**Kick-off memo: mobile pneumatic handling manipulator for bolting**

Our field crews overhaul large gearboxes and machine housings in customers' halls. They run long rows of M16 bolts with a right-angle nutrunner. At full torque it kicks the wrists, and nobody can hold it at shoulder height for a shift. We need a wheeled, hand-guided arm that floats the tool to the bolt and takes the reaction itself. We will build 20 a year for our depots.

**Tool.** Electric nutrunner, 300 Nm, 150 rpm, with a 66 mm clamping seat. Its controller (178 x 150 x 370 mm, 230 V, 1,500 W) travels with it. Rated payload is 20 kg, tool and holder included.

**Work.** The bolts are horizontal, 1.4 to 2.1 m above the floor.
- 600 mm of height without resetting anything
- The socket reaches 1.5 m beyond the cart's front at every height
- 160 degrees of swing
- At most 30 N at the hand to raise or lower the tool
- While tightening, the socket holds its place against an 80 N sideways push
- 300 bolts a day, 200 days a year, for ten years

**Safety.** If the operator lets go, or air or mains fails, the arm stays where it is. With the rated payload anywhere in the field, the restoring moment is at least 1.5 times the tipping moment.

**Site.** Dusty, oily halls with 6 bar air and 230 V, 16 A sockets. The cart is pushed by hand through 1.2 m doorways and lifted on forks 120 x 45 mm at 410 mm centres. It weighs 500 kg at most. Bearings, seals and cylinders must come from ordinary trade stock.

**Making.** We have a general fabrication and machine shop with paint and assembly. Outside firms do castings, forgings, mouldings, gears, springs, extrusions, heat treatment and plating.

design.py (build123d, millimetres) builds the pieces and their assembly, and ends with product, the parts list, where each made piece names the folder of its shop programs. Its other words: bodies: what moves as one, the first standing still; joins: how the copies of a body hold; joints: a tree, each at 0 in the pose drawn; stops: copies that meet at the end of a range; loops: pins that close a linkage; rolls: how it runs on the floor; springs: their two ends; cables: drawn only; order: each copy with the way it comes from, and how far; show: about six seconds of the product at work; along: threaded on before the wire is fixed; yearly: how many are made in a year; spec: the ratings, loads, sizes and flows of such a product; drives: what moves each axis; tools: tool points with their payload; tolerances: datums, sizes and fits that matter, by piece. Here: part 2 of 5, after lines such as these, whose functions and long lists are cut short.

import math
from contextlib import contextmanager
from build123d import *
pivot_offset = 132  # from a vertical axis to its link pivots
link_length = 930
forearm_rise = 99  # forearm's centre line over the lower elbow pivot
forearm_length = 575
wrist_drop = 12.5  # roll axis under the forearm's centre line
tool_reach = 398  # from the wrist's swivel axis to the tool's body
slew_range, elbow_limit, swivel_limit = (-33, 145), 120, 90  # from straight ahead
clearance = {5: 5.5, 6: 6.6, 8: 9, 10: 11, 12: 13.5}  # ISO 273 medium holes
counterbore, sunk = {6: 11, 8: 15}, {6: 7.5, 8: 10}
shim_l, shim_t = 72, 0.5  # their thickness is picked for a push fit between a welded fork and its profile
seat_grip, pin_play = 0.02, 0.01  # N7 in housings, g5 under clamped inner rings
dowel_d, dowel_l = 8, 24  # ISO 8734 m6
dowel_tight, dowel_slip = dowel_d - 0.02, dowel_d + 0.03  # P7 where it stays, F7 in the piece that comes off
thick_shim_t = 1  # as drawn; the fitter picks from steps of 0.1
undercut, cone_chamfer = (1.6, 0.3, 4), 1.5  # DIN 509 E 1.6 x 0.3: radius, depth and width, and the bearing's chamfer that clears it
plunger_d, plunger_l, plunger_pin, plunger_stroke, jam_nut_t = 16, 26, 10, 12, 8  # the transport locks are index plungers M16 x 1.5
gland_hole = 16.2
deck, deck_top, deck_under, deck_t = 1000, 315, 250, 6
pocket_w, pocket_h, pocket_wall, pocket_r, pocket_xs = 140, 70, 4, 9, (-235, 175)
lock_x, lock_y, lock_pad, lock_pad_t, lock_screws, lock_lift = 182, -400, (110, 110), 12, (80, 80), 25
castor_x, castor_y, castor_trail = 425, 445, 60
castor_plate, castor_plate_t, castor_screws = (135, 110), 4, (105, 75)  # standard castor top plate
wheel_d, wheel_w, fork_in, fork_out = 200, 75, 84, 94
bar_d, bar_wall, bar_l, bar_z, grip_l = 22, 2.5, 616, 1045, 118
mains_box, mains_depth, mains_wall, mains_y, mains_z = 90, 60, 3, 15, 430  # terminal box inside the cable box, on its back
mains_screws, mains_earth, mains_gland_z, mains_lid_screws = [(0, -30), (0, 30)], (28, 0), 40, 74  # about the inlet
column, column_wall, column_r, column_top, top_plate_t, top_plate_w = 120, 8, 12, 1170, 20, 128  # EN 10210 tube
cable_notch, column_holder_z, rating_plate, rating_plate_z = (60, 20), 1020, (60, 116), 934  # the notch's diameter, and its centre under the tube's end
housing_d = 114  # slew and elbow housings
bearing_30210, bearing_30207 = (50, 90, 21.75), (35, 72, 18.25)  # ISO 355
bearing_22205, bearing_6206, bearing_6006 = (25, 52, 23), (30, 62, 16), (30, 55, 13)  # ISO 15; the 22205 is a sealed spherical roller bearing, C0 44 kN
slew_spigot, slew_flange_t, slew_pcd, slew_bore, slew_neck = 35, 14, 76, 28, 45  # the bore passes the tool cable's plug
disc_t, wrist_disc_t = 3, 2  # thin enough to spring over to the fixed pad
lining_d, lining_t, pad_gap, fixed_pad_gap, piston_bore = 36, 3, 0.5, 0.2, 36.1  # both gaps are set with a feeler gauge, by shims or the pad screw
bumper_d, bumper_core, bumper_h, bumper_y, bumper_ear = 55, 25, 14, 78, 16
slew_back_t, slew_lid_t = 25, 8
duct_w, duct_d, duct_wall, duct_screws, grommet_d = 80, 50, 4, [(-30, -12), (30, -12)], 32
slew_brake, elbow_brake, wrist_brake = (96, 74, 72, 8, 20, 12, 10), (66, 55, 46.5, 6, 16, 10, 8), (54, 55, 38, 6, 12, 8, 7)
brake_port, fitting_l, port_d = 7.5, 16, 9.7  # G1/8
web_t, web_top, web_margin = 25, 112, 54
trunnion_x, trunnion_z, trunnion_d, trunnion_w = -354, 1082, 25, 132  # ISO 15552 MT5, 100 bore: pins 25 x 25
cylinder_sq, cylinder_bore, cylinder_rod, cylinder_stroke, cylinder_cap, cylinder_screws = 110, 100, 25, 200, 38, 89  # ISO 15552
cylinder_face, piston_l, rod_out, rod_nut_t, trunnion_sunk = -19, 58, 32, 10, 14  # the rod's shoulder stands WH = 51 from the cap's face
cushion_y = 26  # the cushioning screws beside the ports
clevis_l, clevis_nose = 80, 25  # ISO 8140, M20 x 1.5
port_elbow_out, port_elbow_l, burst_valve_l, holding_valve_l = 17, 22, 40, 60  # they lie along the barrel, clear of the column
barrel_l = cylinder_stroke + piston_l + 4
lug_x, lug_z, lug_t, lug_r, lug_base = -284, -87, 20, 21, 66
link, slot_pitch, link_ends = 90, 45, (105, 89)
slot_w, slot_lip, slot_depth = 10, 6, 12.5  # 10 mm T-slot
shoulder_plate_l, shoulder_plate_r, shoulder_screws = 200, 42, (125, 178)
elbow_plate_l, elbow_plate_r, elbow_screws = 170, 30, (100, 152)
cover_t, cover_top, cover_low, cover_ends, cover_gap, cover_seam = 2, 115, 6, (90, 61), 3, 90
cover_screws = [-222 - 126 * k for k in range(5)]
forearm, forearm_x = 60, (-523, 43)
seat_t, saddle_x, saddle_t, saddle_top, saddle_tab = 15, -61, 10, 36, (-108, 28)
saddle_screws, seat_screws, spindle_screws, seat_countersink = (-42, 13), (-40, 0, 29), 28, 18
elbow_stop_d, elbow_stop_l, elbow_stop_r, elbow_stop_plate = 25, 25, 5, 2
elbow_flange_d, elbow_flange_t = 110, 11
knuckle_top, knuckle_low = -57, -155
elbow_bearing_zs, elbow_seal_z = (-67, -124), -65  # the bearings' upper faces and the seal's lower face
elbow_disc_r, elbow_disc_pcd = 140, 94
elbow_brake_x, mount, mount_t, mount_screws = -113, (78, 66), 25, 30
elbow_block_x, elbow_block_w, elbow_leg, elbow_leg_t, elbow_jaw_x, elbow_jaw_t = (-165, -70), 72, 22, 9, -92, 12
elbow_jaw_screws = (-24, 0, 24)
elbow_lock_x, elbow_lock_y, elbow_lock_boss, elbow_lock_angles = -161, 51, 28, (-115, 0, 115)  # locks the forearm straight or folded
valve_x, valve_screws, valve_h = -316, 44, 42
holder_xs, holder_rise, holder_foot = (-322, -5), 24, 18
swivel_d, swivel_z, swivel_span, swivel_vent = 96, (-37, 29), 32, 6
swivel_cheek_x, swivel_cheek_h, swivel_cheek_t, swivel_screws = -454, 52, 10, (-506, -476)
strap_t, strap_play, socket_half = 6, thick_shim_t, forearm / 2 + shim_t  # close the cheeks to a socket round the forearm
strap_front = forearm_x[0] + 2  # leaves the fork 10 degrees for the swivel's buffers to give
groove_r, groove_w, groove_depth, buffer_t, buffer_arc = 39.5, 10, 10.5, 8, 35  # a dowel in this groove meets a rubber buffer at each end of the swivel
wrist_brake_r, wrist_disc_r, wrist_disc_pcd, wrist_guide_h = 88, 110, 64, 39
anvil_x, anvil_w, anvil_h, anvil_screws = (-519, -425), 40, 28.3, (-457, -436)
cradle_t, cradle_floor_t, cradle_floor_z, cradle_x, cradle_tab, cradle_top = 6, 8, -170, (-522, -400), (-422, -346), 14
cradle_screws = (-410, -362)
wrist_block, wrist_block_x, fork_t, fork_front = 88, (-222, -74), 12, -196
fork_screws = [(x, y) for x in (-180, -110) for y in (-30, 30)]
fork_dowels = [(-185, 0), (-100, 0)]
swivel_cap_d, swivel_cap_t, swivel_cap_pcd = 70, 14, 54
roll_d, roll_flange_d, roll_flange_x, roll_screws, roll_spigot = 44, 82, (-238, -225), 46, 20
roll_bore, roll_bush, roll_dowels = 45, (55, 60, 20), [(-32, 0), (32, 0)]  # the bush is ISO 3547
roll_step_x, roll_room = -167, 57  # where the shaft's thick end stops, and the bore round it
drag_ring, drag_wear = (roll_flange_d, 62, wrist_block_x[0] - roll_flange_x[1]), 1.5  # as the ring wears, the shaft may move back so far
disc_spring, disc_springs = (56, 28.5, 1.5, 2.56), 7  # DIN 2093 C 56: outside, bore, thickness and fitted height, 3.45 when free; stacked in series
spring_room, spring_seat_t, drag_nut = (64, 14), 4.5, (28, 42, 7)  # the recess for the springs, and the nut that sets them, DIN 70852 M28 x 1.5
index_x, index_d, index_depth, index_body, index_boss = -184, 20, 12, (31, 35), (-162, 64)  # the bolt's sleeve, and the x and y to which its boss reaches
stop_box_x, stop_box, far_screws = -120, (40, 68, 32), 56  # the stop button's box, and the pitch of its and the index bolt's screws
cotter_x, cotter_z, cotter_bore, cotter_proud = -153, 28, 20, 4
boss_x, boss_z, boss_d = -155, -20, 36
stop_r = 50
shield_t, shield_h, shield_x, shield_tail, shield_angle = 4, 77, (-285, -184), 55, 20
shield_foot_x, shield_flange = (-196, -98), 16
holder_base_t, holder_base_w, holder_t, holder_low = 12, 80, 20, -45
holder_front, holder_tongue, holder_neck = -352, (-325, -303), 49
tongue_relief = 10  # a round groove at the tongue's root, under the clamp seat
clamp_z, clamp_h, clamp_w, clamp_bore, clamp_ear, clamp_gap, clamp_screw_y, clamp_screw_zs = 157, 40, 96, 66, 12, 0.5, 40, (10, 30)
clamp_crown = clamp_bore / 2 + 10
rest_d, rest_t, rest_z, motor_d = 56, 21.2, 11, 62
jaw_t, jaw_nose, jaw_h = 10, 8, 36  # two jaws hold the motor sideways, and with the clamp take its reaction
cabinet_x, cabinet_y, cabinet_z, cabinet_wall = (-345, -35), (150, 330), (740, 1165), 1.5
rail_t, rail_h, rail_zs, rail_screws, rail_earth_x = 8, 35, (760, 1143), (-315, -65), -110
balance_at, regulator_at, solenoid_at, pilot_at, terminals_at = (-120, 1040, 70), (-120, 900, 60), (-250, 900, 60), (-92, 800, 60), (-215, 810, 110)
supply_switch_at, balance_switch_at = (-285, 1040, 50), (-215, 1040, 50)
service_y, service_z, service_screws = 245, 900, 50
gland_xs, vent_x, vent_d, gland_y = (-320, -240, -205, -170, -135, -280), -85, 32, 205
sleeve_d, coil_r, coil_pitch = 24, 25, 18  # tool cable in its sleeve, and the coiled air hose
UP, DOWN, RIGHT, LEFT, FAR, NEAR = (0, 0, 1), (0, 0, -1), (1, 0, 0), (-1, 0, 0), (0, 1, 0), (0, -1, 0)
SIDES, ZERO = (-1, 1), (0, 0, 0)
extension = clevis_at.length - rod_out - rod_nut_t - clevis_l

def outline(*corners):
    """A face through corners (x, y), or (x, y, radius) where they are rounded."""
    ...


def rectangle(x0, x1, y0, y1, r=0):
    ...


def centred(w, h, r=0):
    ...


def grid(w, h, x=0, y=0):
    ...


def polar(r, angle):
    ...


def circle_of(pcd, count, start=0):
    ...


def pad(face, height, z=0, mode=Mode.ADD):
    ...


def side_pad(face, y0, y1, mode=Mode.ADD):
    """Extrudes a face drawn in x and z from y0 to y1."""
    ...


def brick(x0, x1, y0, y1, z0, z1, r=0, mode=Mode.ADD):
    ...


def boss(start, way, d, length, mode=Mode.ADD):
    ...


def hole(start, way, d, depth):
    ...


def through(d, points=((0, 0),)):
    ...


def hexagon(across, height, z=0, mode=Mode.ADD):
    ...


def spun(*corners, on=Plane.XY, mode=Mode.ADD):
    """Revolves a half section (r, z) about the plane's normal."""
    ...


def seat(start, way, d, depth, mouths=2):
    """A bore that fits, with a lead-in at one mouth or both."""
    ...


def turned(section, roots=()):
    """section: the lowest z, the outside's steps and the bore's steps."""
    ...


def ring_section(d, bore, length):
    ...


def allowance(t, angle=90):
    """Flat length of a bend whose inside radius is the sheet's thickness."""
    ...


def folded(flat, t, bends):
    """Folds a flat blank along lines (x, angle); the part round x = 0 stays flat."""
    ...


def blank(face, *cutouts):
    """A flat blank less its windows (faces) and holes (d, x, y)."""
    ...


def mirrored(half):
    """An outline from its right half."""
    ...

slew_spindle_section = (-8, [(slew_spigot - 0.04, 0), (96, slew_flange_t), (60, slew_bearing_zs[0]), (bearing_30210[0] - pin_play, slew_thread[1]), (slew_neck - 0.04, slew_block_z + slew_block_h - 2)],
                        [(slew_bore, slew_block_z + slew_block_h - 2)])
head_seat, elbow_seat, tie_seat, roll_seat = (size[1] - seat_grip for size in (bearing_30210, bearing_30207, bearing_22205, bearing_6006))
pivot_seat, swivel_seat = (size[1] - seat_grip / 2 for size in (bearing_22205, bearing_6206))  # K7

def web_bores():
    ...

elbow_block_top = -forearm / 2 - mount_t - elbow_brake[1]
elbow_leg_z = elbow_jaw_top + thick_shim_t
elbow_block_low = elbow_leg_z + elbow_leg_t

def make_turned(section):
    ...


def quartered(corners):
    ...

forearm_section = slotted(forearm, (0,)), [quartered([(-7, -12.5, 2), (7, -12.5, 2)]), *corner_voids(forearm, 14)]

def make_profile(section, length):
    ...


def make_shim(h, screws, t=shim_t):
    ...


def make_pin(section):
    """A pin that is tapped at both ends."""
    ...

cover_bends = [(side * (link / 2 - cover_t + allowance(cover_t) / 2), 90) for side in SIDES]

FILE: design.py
def cover_edge():
    """The lower edge of a side, which steps up over the end plates, as (from the shoulder pivot, height, radius)."""
    step, low = link / 2 + cover_gap, (shoulder_plate_l + cover_gap, link_length - elbow_plate_l - cover_gap)
    return [(cover_ends[0], step, 4), (low[0], step, 4), (low[0], cover_low, 4), (low[1], cover_low, 4), (low[1], step, 4), (link_length - cover_ends[1], step, 4)]


def link_cover_flat():
    """The near side and the top of a channel over the upper link, with a lip for its back. Drawn from the shoulder pivot along +y."""
    across = lambda z: cover_bends[1][0] + allowance(cover_t) / 2 + cover_top - 2 * cover_t - z
    corners = [*[(across(z), y, r) for y, z, r in cover_edge()], (-across(cover_seam), link_length - cover_ends[1]), (-across(cover_seam), cover_ends[0])]
    return blank(outline(*corners), *[(clearance[6], across(slot_pitch / 2), -x) for x in cover_screws])


def make_link_cover_back():  # butt-welded on, as the channel is too deep for the press brake
    with BuildPart() as part:
        pad(outline(*[(-x, z, r) for x, z, r in cover_edge()], (cover_ends[1] - link_length, cover_seam), (-cover_ends[0], cover_seam)), cover_t)
        through(clearance[6], [(x, slot_pitch / 2) for x in cover_screws])
    return part.part


def make_link_cover():
    with BuildPart() as part:
        folded(link_cover_flat(), cover_t, cover_bends)
    return part.part


# ================================================================ elbow
knuckle_housing_section = (knuckle_low, [(housing_d, knuckle_top)], [(elbow_seat, elbow_bearing_zs[1]), (62, elbow_bearing_zs[0] - bearing_30207[2]), (elbow_seat, knuckle_top)])


def make_knuckle_housing():
    with BuildPart() as part:
        turned(knuckle_housing_section)
        for x, y in circle_of(elbow_disc_pcd, 6, 30):
            hole((x, y, knuckle_low), UP, 6, 15)
    return part.part


def make_knuckle_web():
    """Drawn about the lower pivot."""
    root, neck = housing_d / 2 - pivot_offset, knuckle_top + forearm_rise - 4
    with BuildPart() as part:
        pad(outline((root, -web_margin), (web_margin, -web_margin, web_margin), (web_margin, web_top, 15), (-46, web_top, 10), (root + 5, neck), (root, neck)), web_t)
        web_bores()
    return part.part


seat_z = -forearm / 2 - seat_t
elbow_nut_z = elbow_bearing_zs[1] - bearing_30207[2]
elbow_thread = (elbow_nut_z - 10, elbow_nut_z + 2)  # M35 x 1.5
elbow_spindle_section = (elbow_thread[0], [(bearing_30207[0] - pin_play, elbow_bearing_zs[0]), (44, elbow_bearing_zs[0] + 1), (55, seat_z - elbow_flange_t), (elbow_flange_d, seat_z)], None)
elbow_spindle_roots = [(bearing_30207[0] - pin_play, elbow_bearing_zs[0], -1, undercut[1])]


def make_elbow_spindle():
    with BuildPart() as part:
        turned(elbow_spindle_section, elbow_spindle_roots)
        for x, y in grid(spindle_screws, spindle_screws):
            hole((x, y, seat_z), DOWN, 8, 15)
    return part.part


def make_elbow_disc():
    notch = rectangle(elbow_lock_x, elbow_lock_x + plunger_l + plunger_stroke + 0.5, elbow_lock_y - plunger_pin / 2 - 0.2, elbow_lock_y + plunger_pin / 2 + 0.2, 1)
    with BuildPart() as part:
        boss((0, 0, 0), UP, 2 * elbow_disc_r, disc_t)
        for angle in elbow_lock_angles:
            pad(notch.rotate(Axis.Z, angle), disc_t, mode=Mode.SUBTRACT)  # for the transport lock, outside the linings' track
        through(clearance[6], circle_of(elbow_disc_pcd, 6, 30))
    return part.part


def make_saddle_seat():
    with BuildPart() as part:
        pad(rectangle(saddle_x, forearm_x[1], -forearm / 2, forearm / 2), seat_t)
        with Locations(*[(x, y, seat_t) for x, y in grid(spindle_screws, spindle_screws)]):
            CounterSinkHole(clearance[8] / 2, seat_countersink / 2, counter_sink_angle=90)  # ISO 10642
        for x in seat_screws:
            for side in SIDES:
                hole((x, side * forearm / 2, seat_t / 2), (0, -side, 0), 8, 14.5)
    return part.part


elbow_fold = math.radians(180 - elbow_limit)
elbow_stop_x = elbow_stop_r - elbow_stop_d / 2 - (web_t / 2 + elbow_stop_r + (forearm / 2 + saddle_t + elbow_stop_l - elbow_stop_r) * math.cos(elbow_fold)) / math.sin(elbow_fold)


def make_saddle_lid():
    """Holds the forearm's tail down between the saddle plates."""
    with BuildPart() as part:
        pad(rectangle(saddle_x + 4, forearm_x[1] - 4, -forearm / 2, forearm / 2), saddle_top - forearm / 2)
        through(6, [(holder_xs[1] - holder_foot, 0)])
    return part.part


def make_saddle_plate():
    tip, half = saddle_tab[0], saddle_tab[1] / 2
    with BuildPart() as part:
        pad(outline((saddle_x, seat_z), (forearm_x[1], seat_z), (forearm_x[1], saddle_top, 4), (saddle_x, saddle_top, 4), (saddle_x, half), (tip, half, 4), (tip, -half, 4), (saddle_x, -half)), saddle_t)
        through(clearance[8], [(x, 0) for x in saddle_screws] + [(x, seat_z + seat_t / 2) for x in seat_screws])
        through(8, [(elbow_stop_x, 0)])
    return part.part


def make_forearm_profile():
    return make_profile(forearm_section, forearm_x[1] - forearm_x[0])


def make_brake_mount():
    with BuildPart() as part:
        pad(centred(*mount, 3), mount_t)
        with Locations(*[(side * mount_screws / 2, 0, mount_t) for side in SIDES]):
            CounterBoreHole(clearance[8] / 2, counterbore[8] / 2, sunk[8])
        through(6, grid(elbow_brake[2], elbow_brake[2]))
    return part.part


elbow_leg_x = elbow_block_x[0] + elbow_leg / 2 - elbow_brake_x


def make_elbow_brake_block():
    """Drawn about the piston, with the disc's side up."""
    height = elbow_block_top - elbow_block_low
    with BuildPart() as part:
        brick(elbow_block_x[0] - elbow_brake_x, elbow_block_x[1] - elbow_brake_x, -elbow_block_w / 2, elbow_block_w / 2, 0, height)
        seat(ZERO, UP, piston_bore, height)
        with Locations(*[(x, y, height) for x, y in grid(elbow_brake[2], elbow_brake[2])]):
            CounterBoreHole(clearance[6] / 2, counterbore[6] / 2, sunk[6])
        for y in elbow_jaw_screws:
            hole((elbow_leg_x, y, height), DOWN, 6, 16)
    return part.part


elbow_lock_z = knuckle_low - disc_t / 2
elbow_boss_y = elbow_lock_y - elbow_lock_boss / 2
elbow_boss_x = elbow_lock_x - elbow_brake_x - elbow_leg_x


def elbow_leg_plan():
    half, near, far = elbow_leg / 2, -elbow_block_w / 2, elbow_boss_y + elbow_lock_boss
    return outline((-half, near), (half, near), (half, far), (elbow_boss_x, far), (elbow_boss_x, elbow_boss_y, 10), (-half, elbow_jaw_screws[-1]))


def make_elbow_brake_leg():
    """Its far end is a boss for the transport lock, level with the disc."""
    half, near, level = elbow_leg / 2, -elbow_block_w / 2, elbow_lock_z - elbow_leg_z
    low = level - elbow_lock_boss / 2
    with BuildPart() as part:
        pad(elbow_leg_plan(), elbow_lock_boss, low)
        for z0, z1 in ((low, 0), (elbow_leg_t, low + elbow_lock_boss)):
            brick(-half, half, near, elbow_boss_y, z0, z1, mode=Mode.SUBTRACT)
        through(clearance[6], [(0, y) for y in elbow_jaw_screws])
        hole((elbow_boss_x, elbow_lock_y, level), RIGHT, plunger_d, elbow_leg)
    return part.part


def make_elbow_brake_shim():  # sets the fixed lining's gap; a thinner one takes up its wear
    with BuildPart() as part:
        pad(centred(elbow_leg, elbow_block_w, 2), thick_shim_t)
        through(clearance[6], [(0, y) for y in elbow_jaw_screws])
    return part.part


def make_elbow_brake_jaw():
    x0, x1, half = elbow_block_x[0] - elbow_brake_x, elbow_jaw_x - elbow_brake_x, elbow_block_w / 2
    with BuildPart() as part:
        pad(outline((x0, -half), (x1, -half, 6), (x1, half, 6), (x0, half)), elbow_jaw_t)
        through(clearance[6], [(elbow_leg_x, y) for y in elbow_jaw_screws])
    return part.part


# ================================================================ wrist
swivel_mid = sum(swivel_z) / 2
swivel_seats = (swivel_mid - swivel_span / 2, swivel_mid + swivel_span / 2)
fork_faces = (-wrist_drop - wrist_block / 2, wrist_block / 2 - wrist_drop)
swivel_housing_section = (swivel_z[0], [(swivel_d, swivel_z[1])], [(swivel_seat, swivel_seats[0]), (54, swivel_seats[1]), (swivel_seat, swivel_z[1])])
swivel_pin_section = (fork_faces[0] - fork_t + 0.5, [(bearing_6206[0] - pin_play, swivel_seats[0]), (37, swivel_seats[1]), (bearing_6206[0] - pin_play, fork_faces[1] + fork_t - 0.5)], None)
lower_spacer_section = ring_section(39, bearing_6206[0] + 0.2, swivel_seats[0] - bearing_6206[2] - fork_faces[0])
upper_spacer_section = ring_section(39, bearing_6206[0] + 0.2, fork_faces[1] - swivel_seats[1] - bearing_6206[2])
swivel_cap_section = ring_section(swivel_cap_d, clearance[10], swivel_cap_t)


buffer_face = swivel_limit + math.degrees(math.asin(dowel_d / 2 / groove_r))
groove_end = buffer_face + buffer_arc


def make_swivel_housing():
    with BuildPart() as part:
        turned(swivel_housing_section)
        with BuildSketch(Plane.XY.offset(swivel_z[1])):
            SlotArc(CenterArc(ZERO, groove_r, 180 - groove_end, 2 * groove_end, mode=Mode.PRIVATE), groove_w)
        extrude(amount=-groove_depth, mode=Mode.SUBTRACT)
        hole((0, -swivel_d / 2, swivel_mid), FAR, swivel_vent, swivel_d / 2)
    return part.part


def make_swivel_buffer():  # fills the groove's end; its flat face lies along x
    with BuildPart() as part:
        with BuildSketch():
            SlotArc(CenterArc(ZERO, groove_r, 0, buffer_arc, mode=Mode.PRIVATE), groove_w)
        extrude(amount=buffer_t)
        split(bisect_by=Plane.ZX)
    return part.part


socket_shim_screws = [(x - forearm_x[0] - shim_l / 2, 0) for x in swivel_screws]


def make_socket_shim():
    return make_shim(swivel_cheek_h, socket_shim_screws)


def make_strap_shim():
    return make_shim(swivel_cheek_h, socket_shim_screws, strap_play)


def make_swivel_cheek():
    root, half = -forearm_length + math.sqrt((swivel_d / 2) ** 2 - socket_half ** 2), swivel_cheek_h / 2
    with BuildPart() as part:
        top, low, knee = forearm / 2 + strap_play + strap_t, -forearm / 2 - strap_t, strap_front
        pad(outline((root, low), (swivel_cheek_x, low, 2), (swivel_cheek_x, top, 2), (knee, top), (knee, half), (root, half)), swivel_cheek_t)
        through(clearance[8], [(x, 0) for x in swivel_screws])
    return part.part


def make_upper_strap():
    with BuildPart() as part:
        pad(rectangle(strap_front, swivel_cheek_x - 2, -socket_half, socket_half), strap_t)
        through(clearance[8], [(x, 0) for x in swivel_screws])
    return part.part


def make_lower_strap():
    with BuildPart() as part:
        pad(rectangle(forearm_x[0], anvil_x[1], -socket_half, socket_half), strap_t)
        through(clearance[8], [(x, 0) for x in anvil_screws])
    return part.part


def make_swivel_pin():
    return make_pin(swivel_pin_section)


def make_lower_swivel_spacer():
    return make_turned(lower_spacer_section)


def make_upper_swivel_spacer():
    return make_turned(upper_spacer_section)


def make_swivel_cap():
    with BuildPart() as part:
        turned(swivel_cap_section)
        through(clearance[5], circle_of(swivel_cap_pcd, 4, 45))
    return part.part


def make_fork_plate(thread, pcd, stop=False):
    half = wrist_block / 2
    with BuildPart() as part:
        pad(outline((fork_front, -half, 3), (half, -half, half), (half, half, half), (fork_front, half, 3)), fork_t)
        seat(ZERO, UP, bearing_6206[0], fork_t)
        through(clearance[8], fork_screws)
        through(dowel_slip, fork_dowels)
        if stop:
            through(dowel_tight, [(-groove_r, 0)])
        through(thread, circle_of(pcd, 4, 45))
    return part.part


def make_upper_fork_plate():
    return make_fork_plate(5, swivel_cap_pcd, stop=True)


def make_lower_fork_plate():
    return make_fork_plate(6, wrist_disc_pcd)


def make_wrist_disc():
    with BuildPart() as part:
        boss((0, 0, 0), UP, 2 * wrist_disc_r, wrist_disc_t)
        brick(-2 * wrist_disc_r, -85, -wrist_disc_r, wrist_disc_r, 0, wrist_disc_t, mode=Mode.SUBTRACT)  # clears the fork's screws
        through(clearance[10])
        through(clearance[6], circle_of(wrist_disc_pcd, 4, 45))
    return part.part


def make_wrist_brake_block():
    """Guides the piston, so that the cylinder's rod takes no side load."""
    with BuildPart() as part:
        pad(centred(wrist_brake[0], wrist_brake[0], 3), wrist_guide_h)
        seat(ZERO, UP, piston_bore, wrist_guide_h)
        with Locations(*[(x, y, wrist_guide_h) for x, y in grid(wrist_brake[2], wrist_brake[2])]):
            CounterBoreHole(clearance[6] / 2, counterbore[6] / 2, sunk[6])
    return part.part


def make_brake_anvil():
    """Drawn with the lining's side up."""
    with BuildPart() as part:
        brick(*anvil_x, -anvil_w / 2, anvil_w / 2, 0, anvil_h)
        with Locations(*[(x, 0, anvil_h) for x in anvil_screws]):
            CounterBoreHole(clearance[8] / 2, counterbore[8] / 2, sunk[8])
    return part.part


def make_anvil_shim():  # sets the fixed lining's gap; a thicker one takes up its wear
    with BuildPart() as part:
        pad(rectangle(*anvil_x, -anvil_w / 2, anvil_w / 2, 2), thick_shim_t)
        through(clearance[8], [(x, 0) for x in anvil_screws])
    return part.part


def make_cradle_side():
    low = cradle_floor_z - cradle_floor_t
    with BuildPart() as part:
        pad(outline((cradle_x[0] - 4, low, 2), (cradle_x[1], low, 4), (cradle_tab[1], -forearm / 2 - 20), (cradle_tab[1], cradle_top, 5), (cradle_tab[0], cradle_top, 5), (cradle_tab[0], -forearm / 2 - 3, 10)), cradle_t)
        through(clearance[8], [(x, 0) for x in cradle_screws])
    return part.part


wrist_brake_x = wrist_brake_r - forearm_length


def make_cradle_floor():
    with BuildPart() as part:
        pad(rectangle(cradle_x[0] + 4, cradle_x[1] - 4, -forearm / 2, forearm / 2), cradle_floor_t)
        through(clearance[6], grid(wrist_brake[2], wrist_brake[2], wrist_brake_x))
    return part.part


roll_stops = [polar(stop_r, angle) for angle in (-45, -135)]
cotter_floor, cotter_d = -3, cotter_bore - 0.1
roll_bearing_x, roll_room_x = wrist_block_x[1] - spring_room[1], roll_step_x + drag_wear + 0.5  # the bearing's rear face, and the floor of the room round the shaft's thick end


def make_wrist_block():
    (front, rear), half = wrist_block_x, wrist_block / 2
    with BuildPart() as part:
        brick(front, rear, -half, half, -half, half)
        brick(front, index_boss[0], half, index_boss[1], -half, half)
        hole((front, 0, 0), RIGHT, roll_bore, rear - front)
        hole((front, 0, 0), RIGHT, roll_room, roll_room_x - front)
        seat((front, 0, 0), RIGHT, *roll_bush[1:], 1)
        hole((rear, 0, 0), LEFT, *spring_room)
        seat((roll_bearing_x, 0, 0), LEFT, roll_seat, bearing_6006[2], 1)
        for y, z in roll_stops:
            hole((front, y, z), RIGHT, dowel_tight, dowel_l / 2)
        for x, y in fork_dowels:
            for side in SIDES:
                hole((x, y, side * half), (0, 0, -side), dowel_tight, dowel_l - fork_t + 1)
        for x, y in fork_screws:
            for side in SIDES:
                hole((x, y, side * half), (0, 0, -side), 8, 18)
        hole((cotter_x, -half, cotter_z), FAR, cotter_bore, half + cotter_floor)
        hole((cotter_x, half, cotter_z), NEAR, 8, half - cotter_floor)
        seat((index_x, index_boss[1], 0), NEAR, index_body[0], index_boss[1], 1)
        for x, y in ((stop_box_x, half), (index_x, index_boss[1])):
            for side in SIDES:
                hole((x, y, side * far_screws / 2), NEAR, 5, 15)
        hole((boss_x, -half, boss_z), FAR, boss_d, 1.5)
    return part.part


roll_journals = (roll_bush[0] - 0.04, bearing_6006[0] - pin_play)
spring_stack_x = roll_bearing_x + spring_seat_t
drag_nut_x = spring_stack_x + disc_springs * disc_spring[3]
roll_thread = (drag_nut_x - 5, drag_nut_x + drag_nut[2] + 4)  # long enough for the nut to start on the free springs
roll_shaft_section = (roll_flange_x[0] - 4, [(roll_spigot - 0.05, roll_flange_x[0]), (roll_flange_d, roll_flange_x[1]), (roll_journals[0], roll_step_x),
                                             (roll_d, roll_bearing_x - bearing_6006[2] - drag_wear - 0.5), (roll_journals[1], spring_stack_x - drag_wear), (drag_nut[0], roll_thread[1])], None)
spring_seat_section = (0, [(bearing_6006[0] + 7, 1), (disc_spring[0] + 1, spring_seat_t)], [(bearing_6006[0] + 0.2, spring_seat_t)])
index_angles, index_slot_l, index_slot_depth = (-90, 0, 90), index_d + 2 * (drag_wear + 0.5), index_depth + 2
index_slot_w, index_slot_r = index_d + 0.1, 1  # hardened after milling, with a radius round the floor


def make_roll_shaft():
    """Its z runs along the wrist. Three hardened slots take the index bolt, on which 300 Nm are 14 kN: 45 MPa of shear and 135 of bending.
    They fit it only across, and leave it 2 mm each way along the shaft, for the drag ring's thickness, glue and wear."""
    with BuildPart() as part:
        turned(roll_shaft_section)
        through(8, grid(roll_screws, roll_screws))
        through(dowel_tight, roll_dowels)
        for angle in index_angles:
            mouth = Plane((*polar(roll_bush[0] / 2, angle), index_x), x_dir=UP, z_dir=(*polar(1, angle), 0))
            with BuildSketch(mouth):
                SlotOverall(index_slot_l, index_slot_w)
            extrude(amount=-index_slot_depth, mode=Mode.SUBTRACT)
            fillet(part.faces().sort_by_distance(mouth.offset(-index_slot_depth).origin)[0].edges(), index_slot_r)
    return part.part


def make_spring_seat():  # passes the disc springs' force to the bearing's inner ring
    return make_turned(spring_seat_section)


cotter_l = wrist_block / 2 + cotter_proud - 6
cotter_section = ring_section(cotter_d, 8.4, cotter_l)
cotter_scallop = Vector(0, cotter_z, wrist_block / 2 + cotter_proud)  # the roll axis


def make_cotter():  # scalloped to the roll shaft; it only takes out the index bolt's play
    with BuildPart() as part:
        turned(cotter_section)
        hole(cotter_scallop - Vector(cotter_d, 0, 0), RIGHT, roll_d, 2 * cotter_d)
    return part.part


shield_bends = [(-allowance(shield_t, shield_angle) / 2 - 1, shield_angle)]


def wrist_shield_flat():
    front = shield_x[1] - shield_x[0]
    return outline((-shield_tail, 0), (-shield_tail, -shield_h, 6), (front, -shield_h, 6), (front, 0, 3))


def make_wrist_shield():
    with BuildPart() as part:
        folded(wrist_shield_flat(), shield_t, shield_bends)
    return part.part


def make_shield_foot():  # under the lower fork plate, with a flange along the shield's top
    (front, rear), half = shield_foot_x, wrist_block / 2
    with BuildPart() as part:
        pad(outline((shield_x[0], -half), (rear, -half, 3), (rear, half, 3), (front, half, 3), (front, shield_flange - half, 8), (shield_x[0], shield_flange - half, 3)), shield_t)
        through(clearance[8], fork_screws)
    return part.part


def make_holder_base():
    with BuildPart() as part:
        pad(outline(*mirrored([(holder_base_w / 2, holder_low, 5), (holder_base_w / 2, 34, 5), (14, stop_r + 12, 5)])), holder_base_t)
        seat(ZERO, UP, roll_spigot, holder_base_t)
        through(clearance[8], grid(roll_screws, roll_screws))
        through(dowel_tight, [(0, stop_r)])
        through(dowel_slip, roll_dowels)
    return part.part


rest_x = -tool_reach + math.sqrt((motor_d / 2) ** 2 - (holder_t / 2) ** 2) + rest_d / 2
rest_section = ring_section(rest_d, clearance[8], rest_t)


def make_holder_plate():
    root, top = roll_flange_x[0] - holder_base_t, clamp_z + clamp_h + 3
    with BuildPart() as part:
        pad(outline((root, holder_low + 4), (root, holder_neck - 6), (holder_tongue[1] + 6, holder_neck, 25), (holder_tongue[1], clamp_z), (holder_tongue[1], top, 3), (holder_tongue[0], top),
                    (holder_tongue[0], clamp_z), (holder_front, clamp_z), (holder_front, holder_low + 4, 8)), holder_t)
        through(tongue_relief, [(holder_tongue[0] - tongue_relief / 2, clamp_z)])
        through(8, [(rest_x, rest_z)])
        for z in clamp_screw_zs:
            hole((holder_tongue[1], clamp_z + z, holder_t / 2), LEFT, clearance[8], holder_tongue[1] - holder_tongue[0])
    return part.part


def make_tool_rest():
    return make_turned(rest_section)


def make_tool_jaw():
    """Drawn about its screw; it reaches past the motor's axis."""
    nose = -tool_reach - jaw_nose - rest_x
    with BuildPart() as part:
        brick(nose, 0, -jaw_h / 2, jaw_h / 2, 0, jaw_t, 6)
        boss(ZERO, UP, rest_d, jaw_t)
        through(clearance[8])
    return part.part


def make_clamp_seat():
    tail, half = holder_tongue[0] + tool_reach, clamp_w / 2
    with BuildPart() as part:
        pad(outline((clamp_gap, -half), (28, -half, 6), (tail, -12), (tail, 12), (28, half, 6), (clamp_gap, half)), clamp_h)
        through(clamp_bore)
        for side in SIDES:
            hole((clamp_gap, side * clamp_screw_y, clamp_h / 2), RIGHT, 6, 17)
        for z in clamp_screw_zs:
            hole((tail, 0, z), LEFT, 8, 23)
    return part.part


def make_clamp_cap():
    half, crown = clamp_w / 2, clamp_crown
    with BuildPart() as part:
        pad(outline((-clamp_gap, half), (-20, half, 6), (-crown, 20, 20), (-crown, -20, 20), (-20, -half, 6), (-clamp_gap, -half)), clamp_h)
        through(clamp_bore)
        for side in SIDES:
            hole((-crown, side * clamp_screw_y, clamp_h / 2), RIGHT, counterbore[6], crown - clamp_ear)
            hole((-crown, side * clamp_screw_y, clamp_h / 2), RIGHT, clearance[6], crown)
    return part.part


# ================================================================ standard parts
socket_heads = {5: (8.5, 4), 6: (10, 5), 8: (13, 6), 10: (16, 8), 12: (18, 10)}  # ISO 4762: head, key
button_heads = {5: (9.5, 2.75, 3), 6: (10.5, 3.3, 4), 8: (14, 4.4, 5), 10: (17.5, 5.5, 6)}  # ISO 7380: head, height, key


def shank(d, length):
    return [(0, -length), (d / 2 - 0.6, -length), (d / 2, 0.6 - length)]


def make_screw(d, length):
    head, key = socket_heads[d]
    with BuildPart() as part:
        spun(*shank(d, length), (d / 2, 0), (head / 2, 0), (head / 2, 0.9 * d), (head / 2 - 0.1 * d, d), (0, d))
        hexagon(key, d, 0.45 * d, Mode.SUBTRACT)
    return part.part


def make_button_screw(d, length):
    head, height, key = button_heads[d]
    with BuildPart() as part:
        spun(*shank(d, length), (d / 2, 0), (head / 2, 0), (head / 2, 0.15 * height), (0.45 * head, 0.4 * height), (0.22 * head, height), (0, height))
        hexagon(key, height, 0.4 * height, Mode.SUBTRACT)
    return part.part


def make_countersunk_screw(d, length):
    with BuildPart() as part:
        spun(*shank(d, length), (d / 2, -0.62 * d), (1.12 * d, 0), (0, 0))
        hexagon(5, 3.5, -3.5, Mode.SUBTRACT)
    return part.part


def make_axle_bolt():
    with BuildPart() as part:
        spun(*shank(12, 120), (6, 0), (0, 0))
        hexagon(18, 7.5)
    return part.part


def make_nut(d, across, height, collar=0):
    with BuildPart() as part:
        hexagon(across, height)
        if collar:
            boss((0, 0, height), UP, across - 1.5, collar)
        through(d)
    return part.part


def make_ring(d, bore, length):
    with BuildPart() as part:
        boss((0, 0, 0), UP, d, length)
        through(bore)
    return part.part


def make_lining():
    with BuildPart() as part:
        boss((0, 0, 0), UP, lining_d, lining_t)
    return part.part


def make_dowel(d=dowel_d, length=dowel_l):
    r = (d + 0.01) / 2
    with BuildPart() as part:
        spun((0, 0), (r - 0.8, 0), (r, 0.8), (r, length - 0.8), (r - 0.8, length), (0, length))
    return part.part


def make_piston_shim(cylinder):  # DIN 988; sets the moving lining's gap
    return make_ring(cylinder[5] + 6, cylinder[5] + 0.1, thick_shim_t)


def make_plunger_body():
    with BuildPart() as part:
        boss(ZERO, DOWN, plunger_d, plunger_l)
        hexagon(19, 8)
        boss(ZERO, UP, 15, 14)
        through(plunger_pin)
    return part.part


def make_plunger_pin():  # pulled out and turned to its rest position; its spring is left out
    r, knob = plunger_pin / 2 - 0.02, 14 + plunger_stroke
    with BuildPart() as part:
        spun((0, -plunger_l), (r - 1, -plunger_l), (r, 1 - plunger_l), (r, knob), (8, knob), (8, knob + 8), (14, knob + 13), (14, knob + 20, 3), (0, knob + 20))
    return part.part


def make_slot_nut(d):
    """The profile's face is z = 0."""
    neck = slot_w / 2 - 0.1
    with BuildPart() as part:
        side_pad(outline(*mirrored([(neck, -1.5), (neck, -slot_lip), (slot_w - 0.5, -slot_lip), (slot_w - 0.5, -slot_lip - 2.7), (6.2, -slot_depth + 0.5)])), -9.5, 9.5)
        through(d)
    return part.part


def ball_row(size, play, mode):
    d, outer, width = size
    with Locations((0, 0, width / 2)):
        Torus((d + outer) / 4, 0.14 * (outer - d) + play, mode=mode)


def make_inner_ring(size):  # its balls are drawn as one ring with it; cage and seals are left out
    d, outer, width = size
    with BuildPart() as part:
        turned(ring_section(d + 0.32 * (outer - d), d, width))
        ball_row(size, 0, Mode.ADD)
    return part.part


def make_outer_ring(size):
    d, outer, width = size
    with BuildPart() as part:
        turned(ring_section(outer, d + 0.32 * (outer - d) + 0.6, width))
        ball_row(size, 0.1, Mode.SUBTRACT)
    return part.part


roller_sphere = 22  # radius of the 22205's outer raceway


def make_roller_set(size):
    """Inner ring and both rows of a spherical roller bearing, drawn as one."""
    d, outer, width = size
    with BuildPart() as part:
        boss(ZERO, UP, outer, width)
        through(d)
        with Locations((0, 0, width / 2)):
            Sphere(roller_sphere - 0.03, mode=Mode.INTERSECT)
    return part.part


def make_spherical_race(size):
    d, outer, width = size
    with BuildPart() as part:
        boss(ZERO, UP, outer, width)
        through(d)
        with Locations((0, 0, width / 2)):
            Sphere(roller_sphere, mode=Mode.SUBTRACT)
    return part.part


def raceway(size, z):
    return size[1] / 2 - 1.5 - 0.25 * z


def make_cone(size):
    """Inner ring and rollers of a tapered roller bearing, its large face on z = 0."""
    d, _, width = size
    with BuildPart() as part:
        spun((d / 2, cone_chamfer), (d / 2 + cone_chamfer, 0), (d / 2 + 8, 0), (raceway(size, 3) - 0.03, 3), (raceway(size, width - 2) - 0.03, width - 2), (d / 2, width - 2))
    return part.part


def make_cup(size):
    _, outer, width = size
    with BuildPart() as part:
        spun((raceway(size, 3.5), 3.5), (outer / 2, 3.5), (outer / 2, width), (raceway(size, width), width))
    return part.part


def make_slotted_nut(d, outer, height):
    with BuildPart() as part:
        spun((d / 2, 0), (outer / 2 - 4.5, 0), (outer / 2, 2.5), (outer / 2, height), (d / 2, height))
        with PolarLocations(outer / 2, 4):
            Box(5, 6, 2 * height + 2, mode=Mode.SUBTRACT)
    return part.part


def make_shaft_seal(d, outer, width):
    with BuildPart() as part:
        lip, rim = d / 2 - 0.4, outer / 2 + 0.25  # free sizes: the lip stretches over the shaft, and the rubber rim is squeezed
        spun((lip, 0), (rim, 0), (rim, width), (outer / 2 - 2, width), (outer / 2 - 2, 2), (d / 2 + 2.5, 2), (d / 2 + 2.5, width - 2), (lip, width - 3))
    return part.part


def make_bumper_tyre():
    with BuildPart() as part:
        spun((bumper_core / 2, 1), (bumper_d / 2, 1, 1), (bumper_d / 2, bumper_h - 0.5, 1), (bumper_core / 2, bumper_h - 0.5))
    return part.part


def make_elbow_stop():
    with BuildPart() as part:
        spun((0, elbow_stop_plate), (elbow_stop_d / 2, elbow_stop_plate), (elbow_stop_d / 2, elbow_stop_l, elbow_stop_r), (0, elbow_stop_l))
    return part.part


def make_elbow_stop_stud():
    with BuildPart() as part:
        spun(*shank(8, saddle_t), (4, 0), (elbow_stop_d / 2, 0), (elbow_stop_d / 2, elbow_stop_plate), (0, elbow_stop_plate))
    return part.part


def make_disc_spring():
    outside, bore, t, height = disc_spring
    with BuildPart() as part:
        spun((bore / 2, 0), (bore / 2 + 1, 0), (outside / 2, height - t), (outside / 2, height), (outside / 2 - 1, height), (bore / 2, t))
    return part.part

def make_cable_bush():
    length = top_plate_t + slew_spindle_section[0]
    with BuildPart() as part:
        spun((slew_bore / 2, 0, 3), (slew_spigot / 2 + seat_grip, 0), (slew_spigot / 2 + seat_grip, length), (slew_bore / 2, length))
    return part.part


def make_rating_plate():
    with BuildPart() as part:
        pad(centred(*rating_plate, 3), 0.5)
    return part.part


def make_grommet():
    bore, waist = sleeve_d / 2 + 0.2, grommet_d / 2 + 0.4
    with BuildPart() as part:
        spun((bore, -slew_lid_t), (waist, -slew_lid_t), (waist, 0), (20, 0), (20, 3, 1), (bore, 6, 1))
    return part.part


def make_earth_lug():
    with BuildPart() as part:
        boss(ZERO, UP, 12, 1)
        brick(0, 12, -3, 3, 0, 1)
        boss((10, 0, 3), RIGHT, 6, 10)
        through(6.4)
    return part.part


def make_vent():  # 530 mm2 for the air that the regulators and valves let off
    with BuildPart() as part:
        hexagon(36, 5)
        spun((0, -10), (vent_d / 2, -10), (vent_d / 2, 5), (17.5, 5), (17.5, 24, 3), (0, 24))
        hole((0, 0, -10), UP, 26, 31)
        with PolarLocations(15, 4), Locations((0, 0, 13.5)):
            Box(10, 14, 11, mode=Mode.SUBTRACT)
    return part.part


def make_gland():
    with BuildPart() as part:
        hexagon(19, 3.5)
        spun((0, -8), (8, -8), (8, 0), (7.6, 0), (7.6, 5.5), (10.6, 5.5), (10.6, 19), (7.6, 25), (0, 25))
        through(10.5)
    return part.part


# ================================================================ castors and floor lock (about the axle, or the top plate)
castor_h = deck_under - wheel_d / 2


def castor_top():
    pad(centred(*castor_plate, 10), castor_plate_t, -castor_plate_t)
    through(clearance[10], grid(*castor_screws))


def fork_legs(face, axle_x):
    for side in SIDES:
        side_pad(face, *sorted((side * fork_in / 2, side * fork_out / 2)))
    hole((axle_x, -fork_out / 2, -castor_h), FAR, 12.2, fork_out)


def make_fixed_fork():
    with BuildPart() as part:
        castor_top()
        fork_legs(outline(*mirrored([(42, -castor_plate_t), (27, -castor_h - 22, 20)])), 0)
    return part.part


def make_swivel_plate():
    with BuildPart() as part:
        castor_top()
        spun((0, -castor_plate_t), (50, -castor_plate_t), (50, -15), (12, -15), (12, -20), (0, -20))
    return part.part


def make_swivel_fork():
    with BuildPart() as part:
        spun((12.05, -15.05), (52, -15.05), (54, -20), (54, -27), (48, -32), (0, -32), (0, -20.5), (12.05, -20.5))
        boss((36, 0, -46), UP, 122, 3)  # tread plate of the direction lock
        fork_legs(outline((-24, -24), (26, -24), (22, -45), (-castor_trail + 14, -castor_h - 20, 16), (-castor_trail - 30, -castor_h - 20, 16)), -castor_trail)
    return part.part


def make_wheel_tread():
    r, half = wheel_d / 2, wheel_w / 2
    with BuildPart() as part:
        spun((r - 14, -half), (r, -half, 4), (r, half, 4), (r - 14, half))
    return part.part


def make_wheel_centre():
    r, half = wheel_d / 2 - 14, wheel_w / 2
    side = [(10.05, half + 2), (28, half + 2), (32, 8, 6), (r - 12, 8, 8), (r - 8, half), (r, half)]
    with BuildPart() as part:
        spun(*side, *[(c[0], -c[1], *c[2:]) for c in reversed(side)])
        spun((0, 6), (5, 6), (5, 15), (2.5, 16), (3.3, 20), (2, 23), (0, 23), on=Plane((*polar(45, 205), 0), z_dir=DOWN))  # grease nipple
    return part.part


def make_axle_sleeve():
    half, collar = fork_in / 2, wheel_w / 2 + 2.1
    with BuildPart() as part:
        spun((6.1, -half), (15, -half), (15, -collar), (10, -collar), (10, collar), (15, collar), (15, half), (6.1, half))
    return part.part


lock_z = deck_under - pocket_h - lock_pad_t


def make_lock_body():
    with BuildPart() as part:
        pad(centred(lock_pad[0] - 6, lock_pad[1] - 6, 8), 5, -5)
        through(clearance[8], grid(*lock_screws))
        boss((0, 0, -5), DOWN, 54, 105)
        brick(-28, 28, -62, -20, -62, -5)
        hole((0, 0, -20), DOWN, 40.1, 90)
        tread = outline((-84, -58), (-122, -68, 8), (-140, -118), (-135, -119), (-119, -73, 4), (-84, -63))  # release pedal
        extrude(Plane.YZ.offset(16) * tread, 34, RIGHT)
        extrude(Plane.YZ.offset(22) * outline((-30, -36), (-62, -36), (-118, -70), (-114, -90), (-30, -62)), 6, RIGHT)
    return part.part


def make_lock_foot():
    """Plunger, foot and tread pedal, trodden down; the toggle between them is left out."""
    with BuildPart() as part:
        spun((0, -lock_z), (30, -lock_z), (30, 10 - lock_z, 3), (20, 18 - lock_z), (20, -20 - lock_lift), (0, -20 - lock_lift))
        pad(outline((0, -12), (-62, -76), (-62, -92), (-56, -92), (-56, -78), (6, -14)), 14, 14 - lock_z)
        tread = outline((-68, -76), (-90, -80, 8), (-106, -140), (-101, -141), (-86, -85, 4), (-68, -81))
        extrude(Plane.YZ.offset(-92) * tread, 36, RIGHT)
        extrude(Plane.YZ.offset(-62) * outline((-70, -79), (-87, -83), (-100, -138), (-90, 14 - lock_z), (-76, 14 - lock_z)), 6, RIGHT)
    return part.part


def make_grip():
    bore = bar_d / 2 - 0.35  # stretched over the bar
    with BuildPart() as part:
        spun((bore, 0), (25, 0, 2), (25, 8, 2), (16, 14, 5), (17, grip_l - 14), (19, grip_l - 8, 3), (19, grip_l, 4), (0, grip_l), (0, grip_l - 4), (bore, grip_l - 4))
    return part.part


# ================================================================ lift cylinder (about the trunnion's axis, rod along z)
barrel_top = cylinder_face - cylinder_cap
barrel_low = barrel_top - barrel_l
piston_z = barrel_low + 2 + extension
cap_screws = grid(cylinder_screws, cylinder_screws)
port_z, rear_port_z = cylinder_face - cylinder_cap / 2, barrel_low - cylinder_cap / 2


def cushion_screw(face, way):
    """The slotted needle that sets the end cushioning, sunk beside the port; way points into the cap."""
    hole(face, way, 14, 4)
    boss(Vector(face) + Vector(way), way, 10, 3)
    with Locations(Plane(Vector(face) + Vector(way), z_dir=way)):
        Box(11, 1.5, 3, mode=Mode.SUBTRACT)


def make_front_cap():  # the steel trunnion flange is drawn as one with the cap
    with BuildPart() as part:
        pad(centred(cylinder_sq, cylinder_sq, 10), cylinder_cap, barrel_top)
        pad(centred(cylinder_sq + 6, trunnion_w, 8), -2 * cylinder_face, cylinder_face)
        boss((0, -trunnion_w / 2 - trunnion_d, 0), FAR, trunnion_d - 0.05, trunnion_w + 2 * trunnion_d)
        boss((0, 0, 0), UP, 55, 26)
        through(clearance[10], cap_screws)
        for x, y in cap_screws:
            hole((x, y, -cylinder_face), DOWN, 17, trunnion_sunk)
        through(cylinder_rod + 0.05)
        hole((0, 0, 18), UP, 35, 8)  # rod seal
        hole((0, 0, barrel_top), UP, 44, 28)
        hole((-cylinder_sq / 2, 0, port_z), RIGHT, 21, 40)  # G1/2
        cushion_screw((-cylinder_sq / 2, -cushion_y, port_z), RIGHT)
    return part.part


def make_barrel():
    half = cylinder_sq / 2
    face = [(-half, -half, 10), (-30, -half), (-27, 2 - half), (-18, 2 - half), (-18, 4 - half), (-13, 4 - half), (-13, 0.5 - half), (13, 0.5 - half), (13, 4 - half), (18, 4 - half), (18, 2 - half), (27, 2 - half), (30, -half)]
    with BuildPart() as part:
        pad(outline(*quartered(face)), barrel_l, barrel_low)
        through(cylinder_bore)
        through(10, cap_screws)
    return part.part


def make_rear_cap():
    with BuildPart() as part:
        pad(centred(cylinder_sq, cylinder_sq, 10), cylinder_cap, barrel_low - cylinder_cap)
        boss((0, 0, barrel_low - cylinder_cap), DOWN, 55, 4)
        hole((0, 0, barrel_low), DOWN, 44, 28)
        hole((cylinder_sq / 2, 0, rear_port_z), LEFT, 21, 40)  # G1/2
        cushion_screw((cylinder_sq / 2, -cushion_y, rear_port_z), LEFT)
        through(clearance[10], cap_screws)
        for x, y in cap_screws:
            hole((x, y, barrel_low - cylinder_cap), UP, 17, 8)
    return part.part


piston_grooves = ((6, 16), (23, 35), (42, 52))


def make_piston_rod():
    r, shoulder = cylinder_bore / 2 - 0.5, rod_out + extension
    grooves = [p for a, b in piston_grooves for p in ((r, piston_z + a), (r - 5, piston_z + a), (r - 5, piston_z + b), (r, piston_z + b))]
    with BuildPart() as part:
        spun((0, piston_z), (r, piston_z), *grooves, (r, piston_z + piston_l), (cylinder_rod / 2, piston_z + piston_l), (cylinder_rod / 2, shoulder), (10, shoulder), (10, shoulder + 40), (0, shoulder + 40))
    return part.part


def make_piston_ring(length, squeeze):
    return make_ring(cylinder_bore + squeeze, cylinder_bore - 11, length)


def make_silencer():
    with BuildPart() as part:
        spun((0, -12), (10.5, -12), (10.5, 0), (13, 0), (12, 56, 3), (0, 56))
    return part.part


def make_port_elbow():
    """A banjo in the bottom port, drawn as one with its hollow bolt; its outlet looks along x, up the barrel."""
    with BuildPart() as part:
        boss(ZERO, DOWN, 21, 12)
        side_pad(outline((-14, 0), (port_elbow_l, 0), (port_elbow_l, port_elbow_out + 13), (-14, port_elbow_out + 13, 13)), -13, 13)
        hole((0, 0, -12), UP, 12, port_elbow_out + 18)
        hole((port_elbow_l, 0, port_elbow_out), LEFT, 12, port_elbow_l)
        hole((port_elbow_l, 0, port_elbow_out), LEFT, 21, 13)
    return part.part


def make_burst_valve():  # its poppet is left out
    with BuildPart() as part:
        boss(ZERO, DOWN, 21, 12)
        hexagon(27, burst_valve_l)
        through(10)
        hole((0, 0, burst_valve_l), DOWN, 21, 13)
    return part.part


holding_ports = (holding_valve_l - 12, 18)  # heights of the supply and of the pilot


def make_holding_valve():
    """Its push-in ports look along -y; its poppet is left out."""
    with BuildPart() as part:
        boss(ZERO, DOWN, 21, 12)
        hexagon(27, 8)
        boss((0, 0, 8), UP, 28, holding_valve_l - 8)
        for z, d in zip(holding_ports, (18, 12)):
            boss((0, 0, z), NEAR, d, 24)
        hole((0, 0, -12), UP, 8, holding_ports[0] + 16)
        hole((0, -24, holding_ports[0]), FAR, 10.2, 24)
    return part.part


def make_clevis():
    """ISO 8140 M20 x 1.5, about its pin."""
    with BuildPart() as part:
        side_pad(outline((-20, -50), (20, -50), (20, clevis_nose, 20), (-20, clevis_nose, 20)), -20, 20)
        boss((0, 0, -50), DOWN, 34, clevis_l - 50)
        brick(-20, 20, -lug_t / 2 - 0.2, lug_t / 2 + 0.2, -40, clevis_nose, mode=Mode.SUBTRACT)
        hole((0, -20, 0), FAR, 20, 40)
        hole((0, 0, -clevis_l), UP, 20, 40)
    return part.part


def make_clevis_pin():
    with BuildPart() as part:
        spun((0, -24), (14, -24), (14, -20), (9.99, -20), (9.99, 20.1), (9.5, 20.1), (9.5, 21.4), (9.99, 21.4), (9.99, 24), (0, 24))
    return part.part


def make_circlip(d, bore, t, gap):
    with BuildPart() as part:
        boss((0, 0, 0), UP, d, t)
        through(bore)
        brick(-gap / 2, gap / 2, 0, d, 0, t, mode=Mode.SUBTRACT)
    return part.part


# ================================================================ brakes, valves and cabinet
def brake_ports(size):
    """Heights of the ports that close and that open a brake."""
    return brake_port - size[1], -brake_port


def make_compact_cylinder(size):
    """The rod's face is z = 0; the body lies below it."""
    square, length, screws, screw, rod, *_ = size
    half = square / 2
    face = [(-half, -half, 6), *[(u + du, v - half) for u in (-square / 6, square / 6) for du, v in ((-2, 0), (-2, 3), (2, 3), (2, 0))]]
    with BuildPart() as part:
        pad(outline(*quartered(face)), length, -length)
        hole((0, 0, 0), DOWN, rod + 0.05, 14)
        hole((0, 0, -14), DOWN, square - 16, length - 24)
        through(screw if size is wrist_brake else clearance[screw], grid(screws, screws))
        for z, inward in zip(brake_ports(size), (UP, DOWN)):
            hole((half, 0, z), LEFT, port_d, 7)
            hole((half, 0, z), LEFT, 4, 16)
            hole((half - 14, 0, z), inward, 4, 8)
    return part.part


def make_push_in_fitting():
    with BuildPart() as part:
        spun((2, -5), (port_d / 2, -5), (port_d / 2, 0), (6.5, 0), (6.5, fitting_l - 3), (5.5, fitting_l - 3), (5.5, fitting_l), (3, fitting_l), (3, 3), (2, 3))
    return part.part


def make_compact_rod(size):
    square, length, _, _, rod, thread, out = size
    with BuildPart() as part:
        boss((0, 0, out), DOWN, rod, out + length - 24)
        boss((0, 0, 24 - length), DOWN, square - 16.1, 14)
        hole((0, 0, out), DOWN, thread, 16)
    return part.part


def make_brake_valve():
    """5/2 valve that hangs under z = 0."""
    with BuildPart() as part:
        brick(-37, 37, -16, 16, -valve_h, 0, 2)
        through(clearance[6], [(side * valve_screws / 2, 0) for side in SIDES])
        for x in (-12, 0, 12):
            boss((x, 16, -valve_h / 2), FAR, 11, 6)  # push-in ports
        for side in SIDES:
            boss((-37, side * 7, -valve_h / 2), LEFT, 11, 6)
    return part.part


def make_valve_coil():
    with BuildPart() as part:
        brick(37, 88, -18, 18, -46, -2, 3)
        brick(88, 138, -14, 14, -30, -2, 3)
        boss((-8, -16, -21), NEAR, 26, 14)
        brick(-8, 40, -19, -16, -24, -18)
    return part.part


def make_cable_holder():
    with BuildPart() as part:
        brick(-26, 10, -10, 10, 0, 4, 3)
        brick(-10, 10, -10, 10, 4, 12)
        boss((-10, 0, holder_rise), RIGHT, sleeve_d + 12, 20)
        hole((-10, 0, holder_rise), RIGHT, sleeve_d + 1, 20)
        through(clearance[6], [(-holder_foot, 0)])
    return part.part


def make_tube_clip(bore=6.4):
    with BuildPart() as part:
        brick(-10, 10, -8, 20, 0, 4, 2)
        brick(-10, 10, 8, 20, 4, 13)
        hole((-10, 14, 7), RIGHT, bore, 20)
        through(clearance[6])
    return part.part


lid_screws = [(x, z) for x in (cabinet_x[0] + 9, cabinet_x[1] - 9) for z in (cabinet_z[0] + 9, cabinet_z[1] - 9)]
cabinet_rim = cabinet_y[1] - 3


def make_cabinet():  # bought with its holes
    (x0, x1), y0, (z0, z1), wall = cabinet_x, cabinet_y[0], cabinet_z, cabinet_wall
    with BuildPart() as part:
        side_pad(rectangle(x0, x1, z0, z1, 3), y0, cabinet_rim)
        side_pad(rectangle(x0 + wall, x1 - wall, z0 + wall, z1 - wall, 1.5), y0 + wall, cabinet_rim, Mode.SUBTRACT)
        for x, z in lid_screws:
            boss((x, cabinet_rim, z), NEAR, 16, 14)
            hole((x, cabinet_rim, z), NEAR, 5, 14)
        for x in rail_screws:
            for z in rail_zs:
                hole((x, y0, z), FAR, clearance[8], wall)
        for x in gland_xs:
            hole((x, gland_y, z0), UP, gland_hole, wall)
        hole((vent_x, gland_y, z0), UP, vent_d + 0.2, wall)
        for side in SIDES:
            hole((x1, service_y + side * service_screws / 2, service_z), LEFT, clearance[6], wall)
        hole((x1, service_y, service_z), LEFT, 14, wall)
    return part.part


def make_cabinet_lid():
    with BuildPart() as part:
        side_pad(rectangle(*cabinet_x, *cabinet_z, 3), cabinet_rim, cabinet_y[1])
        for x, z in lid_screws:
            hole((x, cabinet_rim, z), FAR, clearance[5], 3)
    return part.part


def panel_foot(span):
    pad(centred(span + 14, 24, 3), 4)
    through(clearance[5], [(side * span / 2, 0) for side in SIDES])


def make_regulator(span, body):
    """Body, knob, gauge and push-in ports, on a foot."""
    with BuildPart() as part:
        panel_foot(span)
        brick(-body / 2, body / 2, -body / 2, body / 2, 4, 4 + body, 5)
        boss((0, body / 2, 4 + body / 2), FAR, body - 10, 50)
        boss((0, 0, 4 + body), UP, 40, 24)
        boss((-body / 2 - 12, 0, body - 8), RIGHT, 14, body + 24)
    return part.part


def make_solenoid_valve(outlets):
    with BuildPart() as part:
        panel_foot(solenoid_at[2])
        brick(-16, 16, -30, 30, 4, 40, 2)
        brick(-15, 15, 30, 70, 6, 38, 3)
        boss((-16, 0, 30), LEFT, 12, 12)
        for y in outlets:
            boss((16, y, 30), RIGHT, 12, 12)
    return part.part


def make_pressure_switch():
    with BuildPart() as part:
        panel_foot(supply_switch_at[2])
        brick(-15, 15, -15, 40, 4, 40, 3)
        boss((0, -15, 24), NEAR, 12, 14)
    return part.part


def make_terminals():
    with BuildPart() as part:
        panel_foot(terminals_at[2])
        for k in range(-3, 4):
            brick(12 * k - 5.5, 12 * k + 5.5, -22, 22, 4, 40)
    return part.part


def make_service_unit():
    """Dump valve, filter regulator and gauge; its back is z = 0 and y is up."""
    with BuildPart() as part:
        brick(-40, 40, -22, 22, 0, 56, 4)
        boss((14, -22, 28), NEAR, 40, 80)
        boss((14, 22, 28), FAR, 34, 46)
        boss((-22, 22, 28), FAR, 26, 18)
        boss((14, 0, 56), UP, 40, 18)
        boss((-22, 0, 56), UP, 16, 22)  # G1/4 inlet
        for side in SIDES:
            hole((side * service_screws / 2, 0, 0), UP, 6, 14)
        hole((0, 0, 0), UP, 13.2, 16)  # G1/4 outlet
    return part.part


def make_distributor():
    with BuildPart() as part:
        boss((0, 0, 0), DOWN, 13.2, 11)
        hexagon(19, 6)
        boss((0, 0, 6), UP, 18, 40)
        for z in (18, 36):
            boss((0, -20, z), FAR, 15, 40)
    return part.part


def make_air_inlet():
    with BuildPart() as part:
        hexagon(21, 6)
        spun((0, -20), (8, -20), (8, 0), (6, 0), (6, 12), (4.7, 14), (6, 16), (5, 26), (0, 26))
        through(7.2)
    return part.part


def make_mains_inlet():  # it ends inside the deck's edge; its sprung flap is drawn shut
    with BuildPart() as part:
        spun((0, -20), (8, -20), (8, 0), (14, 0), (14, 24), (11, 24), (11, 4), (0, 4))
        brick(-2, 2, 9, 12, 4, 24)  # key
        for x, y in circle_of(11, 3, 30):
            boss((x, y, 4), UP, 3, 14)
        boss((0, 0, 24.2), UP, 30, 3)  # flap
        brick(-6, 6, 12, 19, 18, 27.2)  # its hinge
    return part.part


mains_rim = mains_depth - mains_wall


def make_mains_box():  # bought with its holes
    inside = mains_box - 2 * mains_wall
    with BuildPart() as part:
        pad(centred(mains_box, mains_box, 5), mains_rim)
        pad(centred(inside, inside, 2), mains_rim, mains_wall, Mode.SUBTRACT)
        for x, y in grid(mains_lid_screws, mains_lid_screws):
            boss((x, y, mains_rim), DOWN, 12, 14)
            hole((x, y, mains_rim), DOWN, 5, 12)
        through(gland_hole)
        through(clearance[6], [*mains_screws, mains_earth])
        hole((-mains_box / 2, 0, mains_gland_z), RIGHT, gland_hole, mains_wall)
    return part.part


def make_mains_lid():
    with BuildPart() as part:
        pad(centred(mains_box, mains_box, 5), mains_wall, mains_rim)
        through(clearance[5], grid(mains_lid_screws, mains_lid_screws))
    return part.part
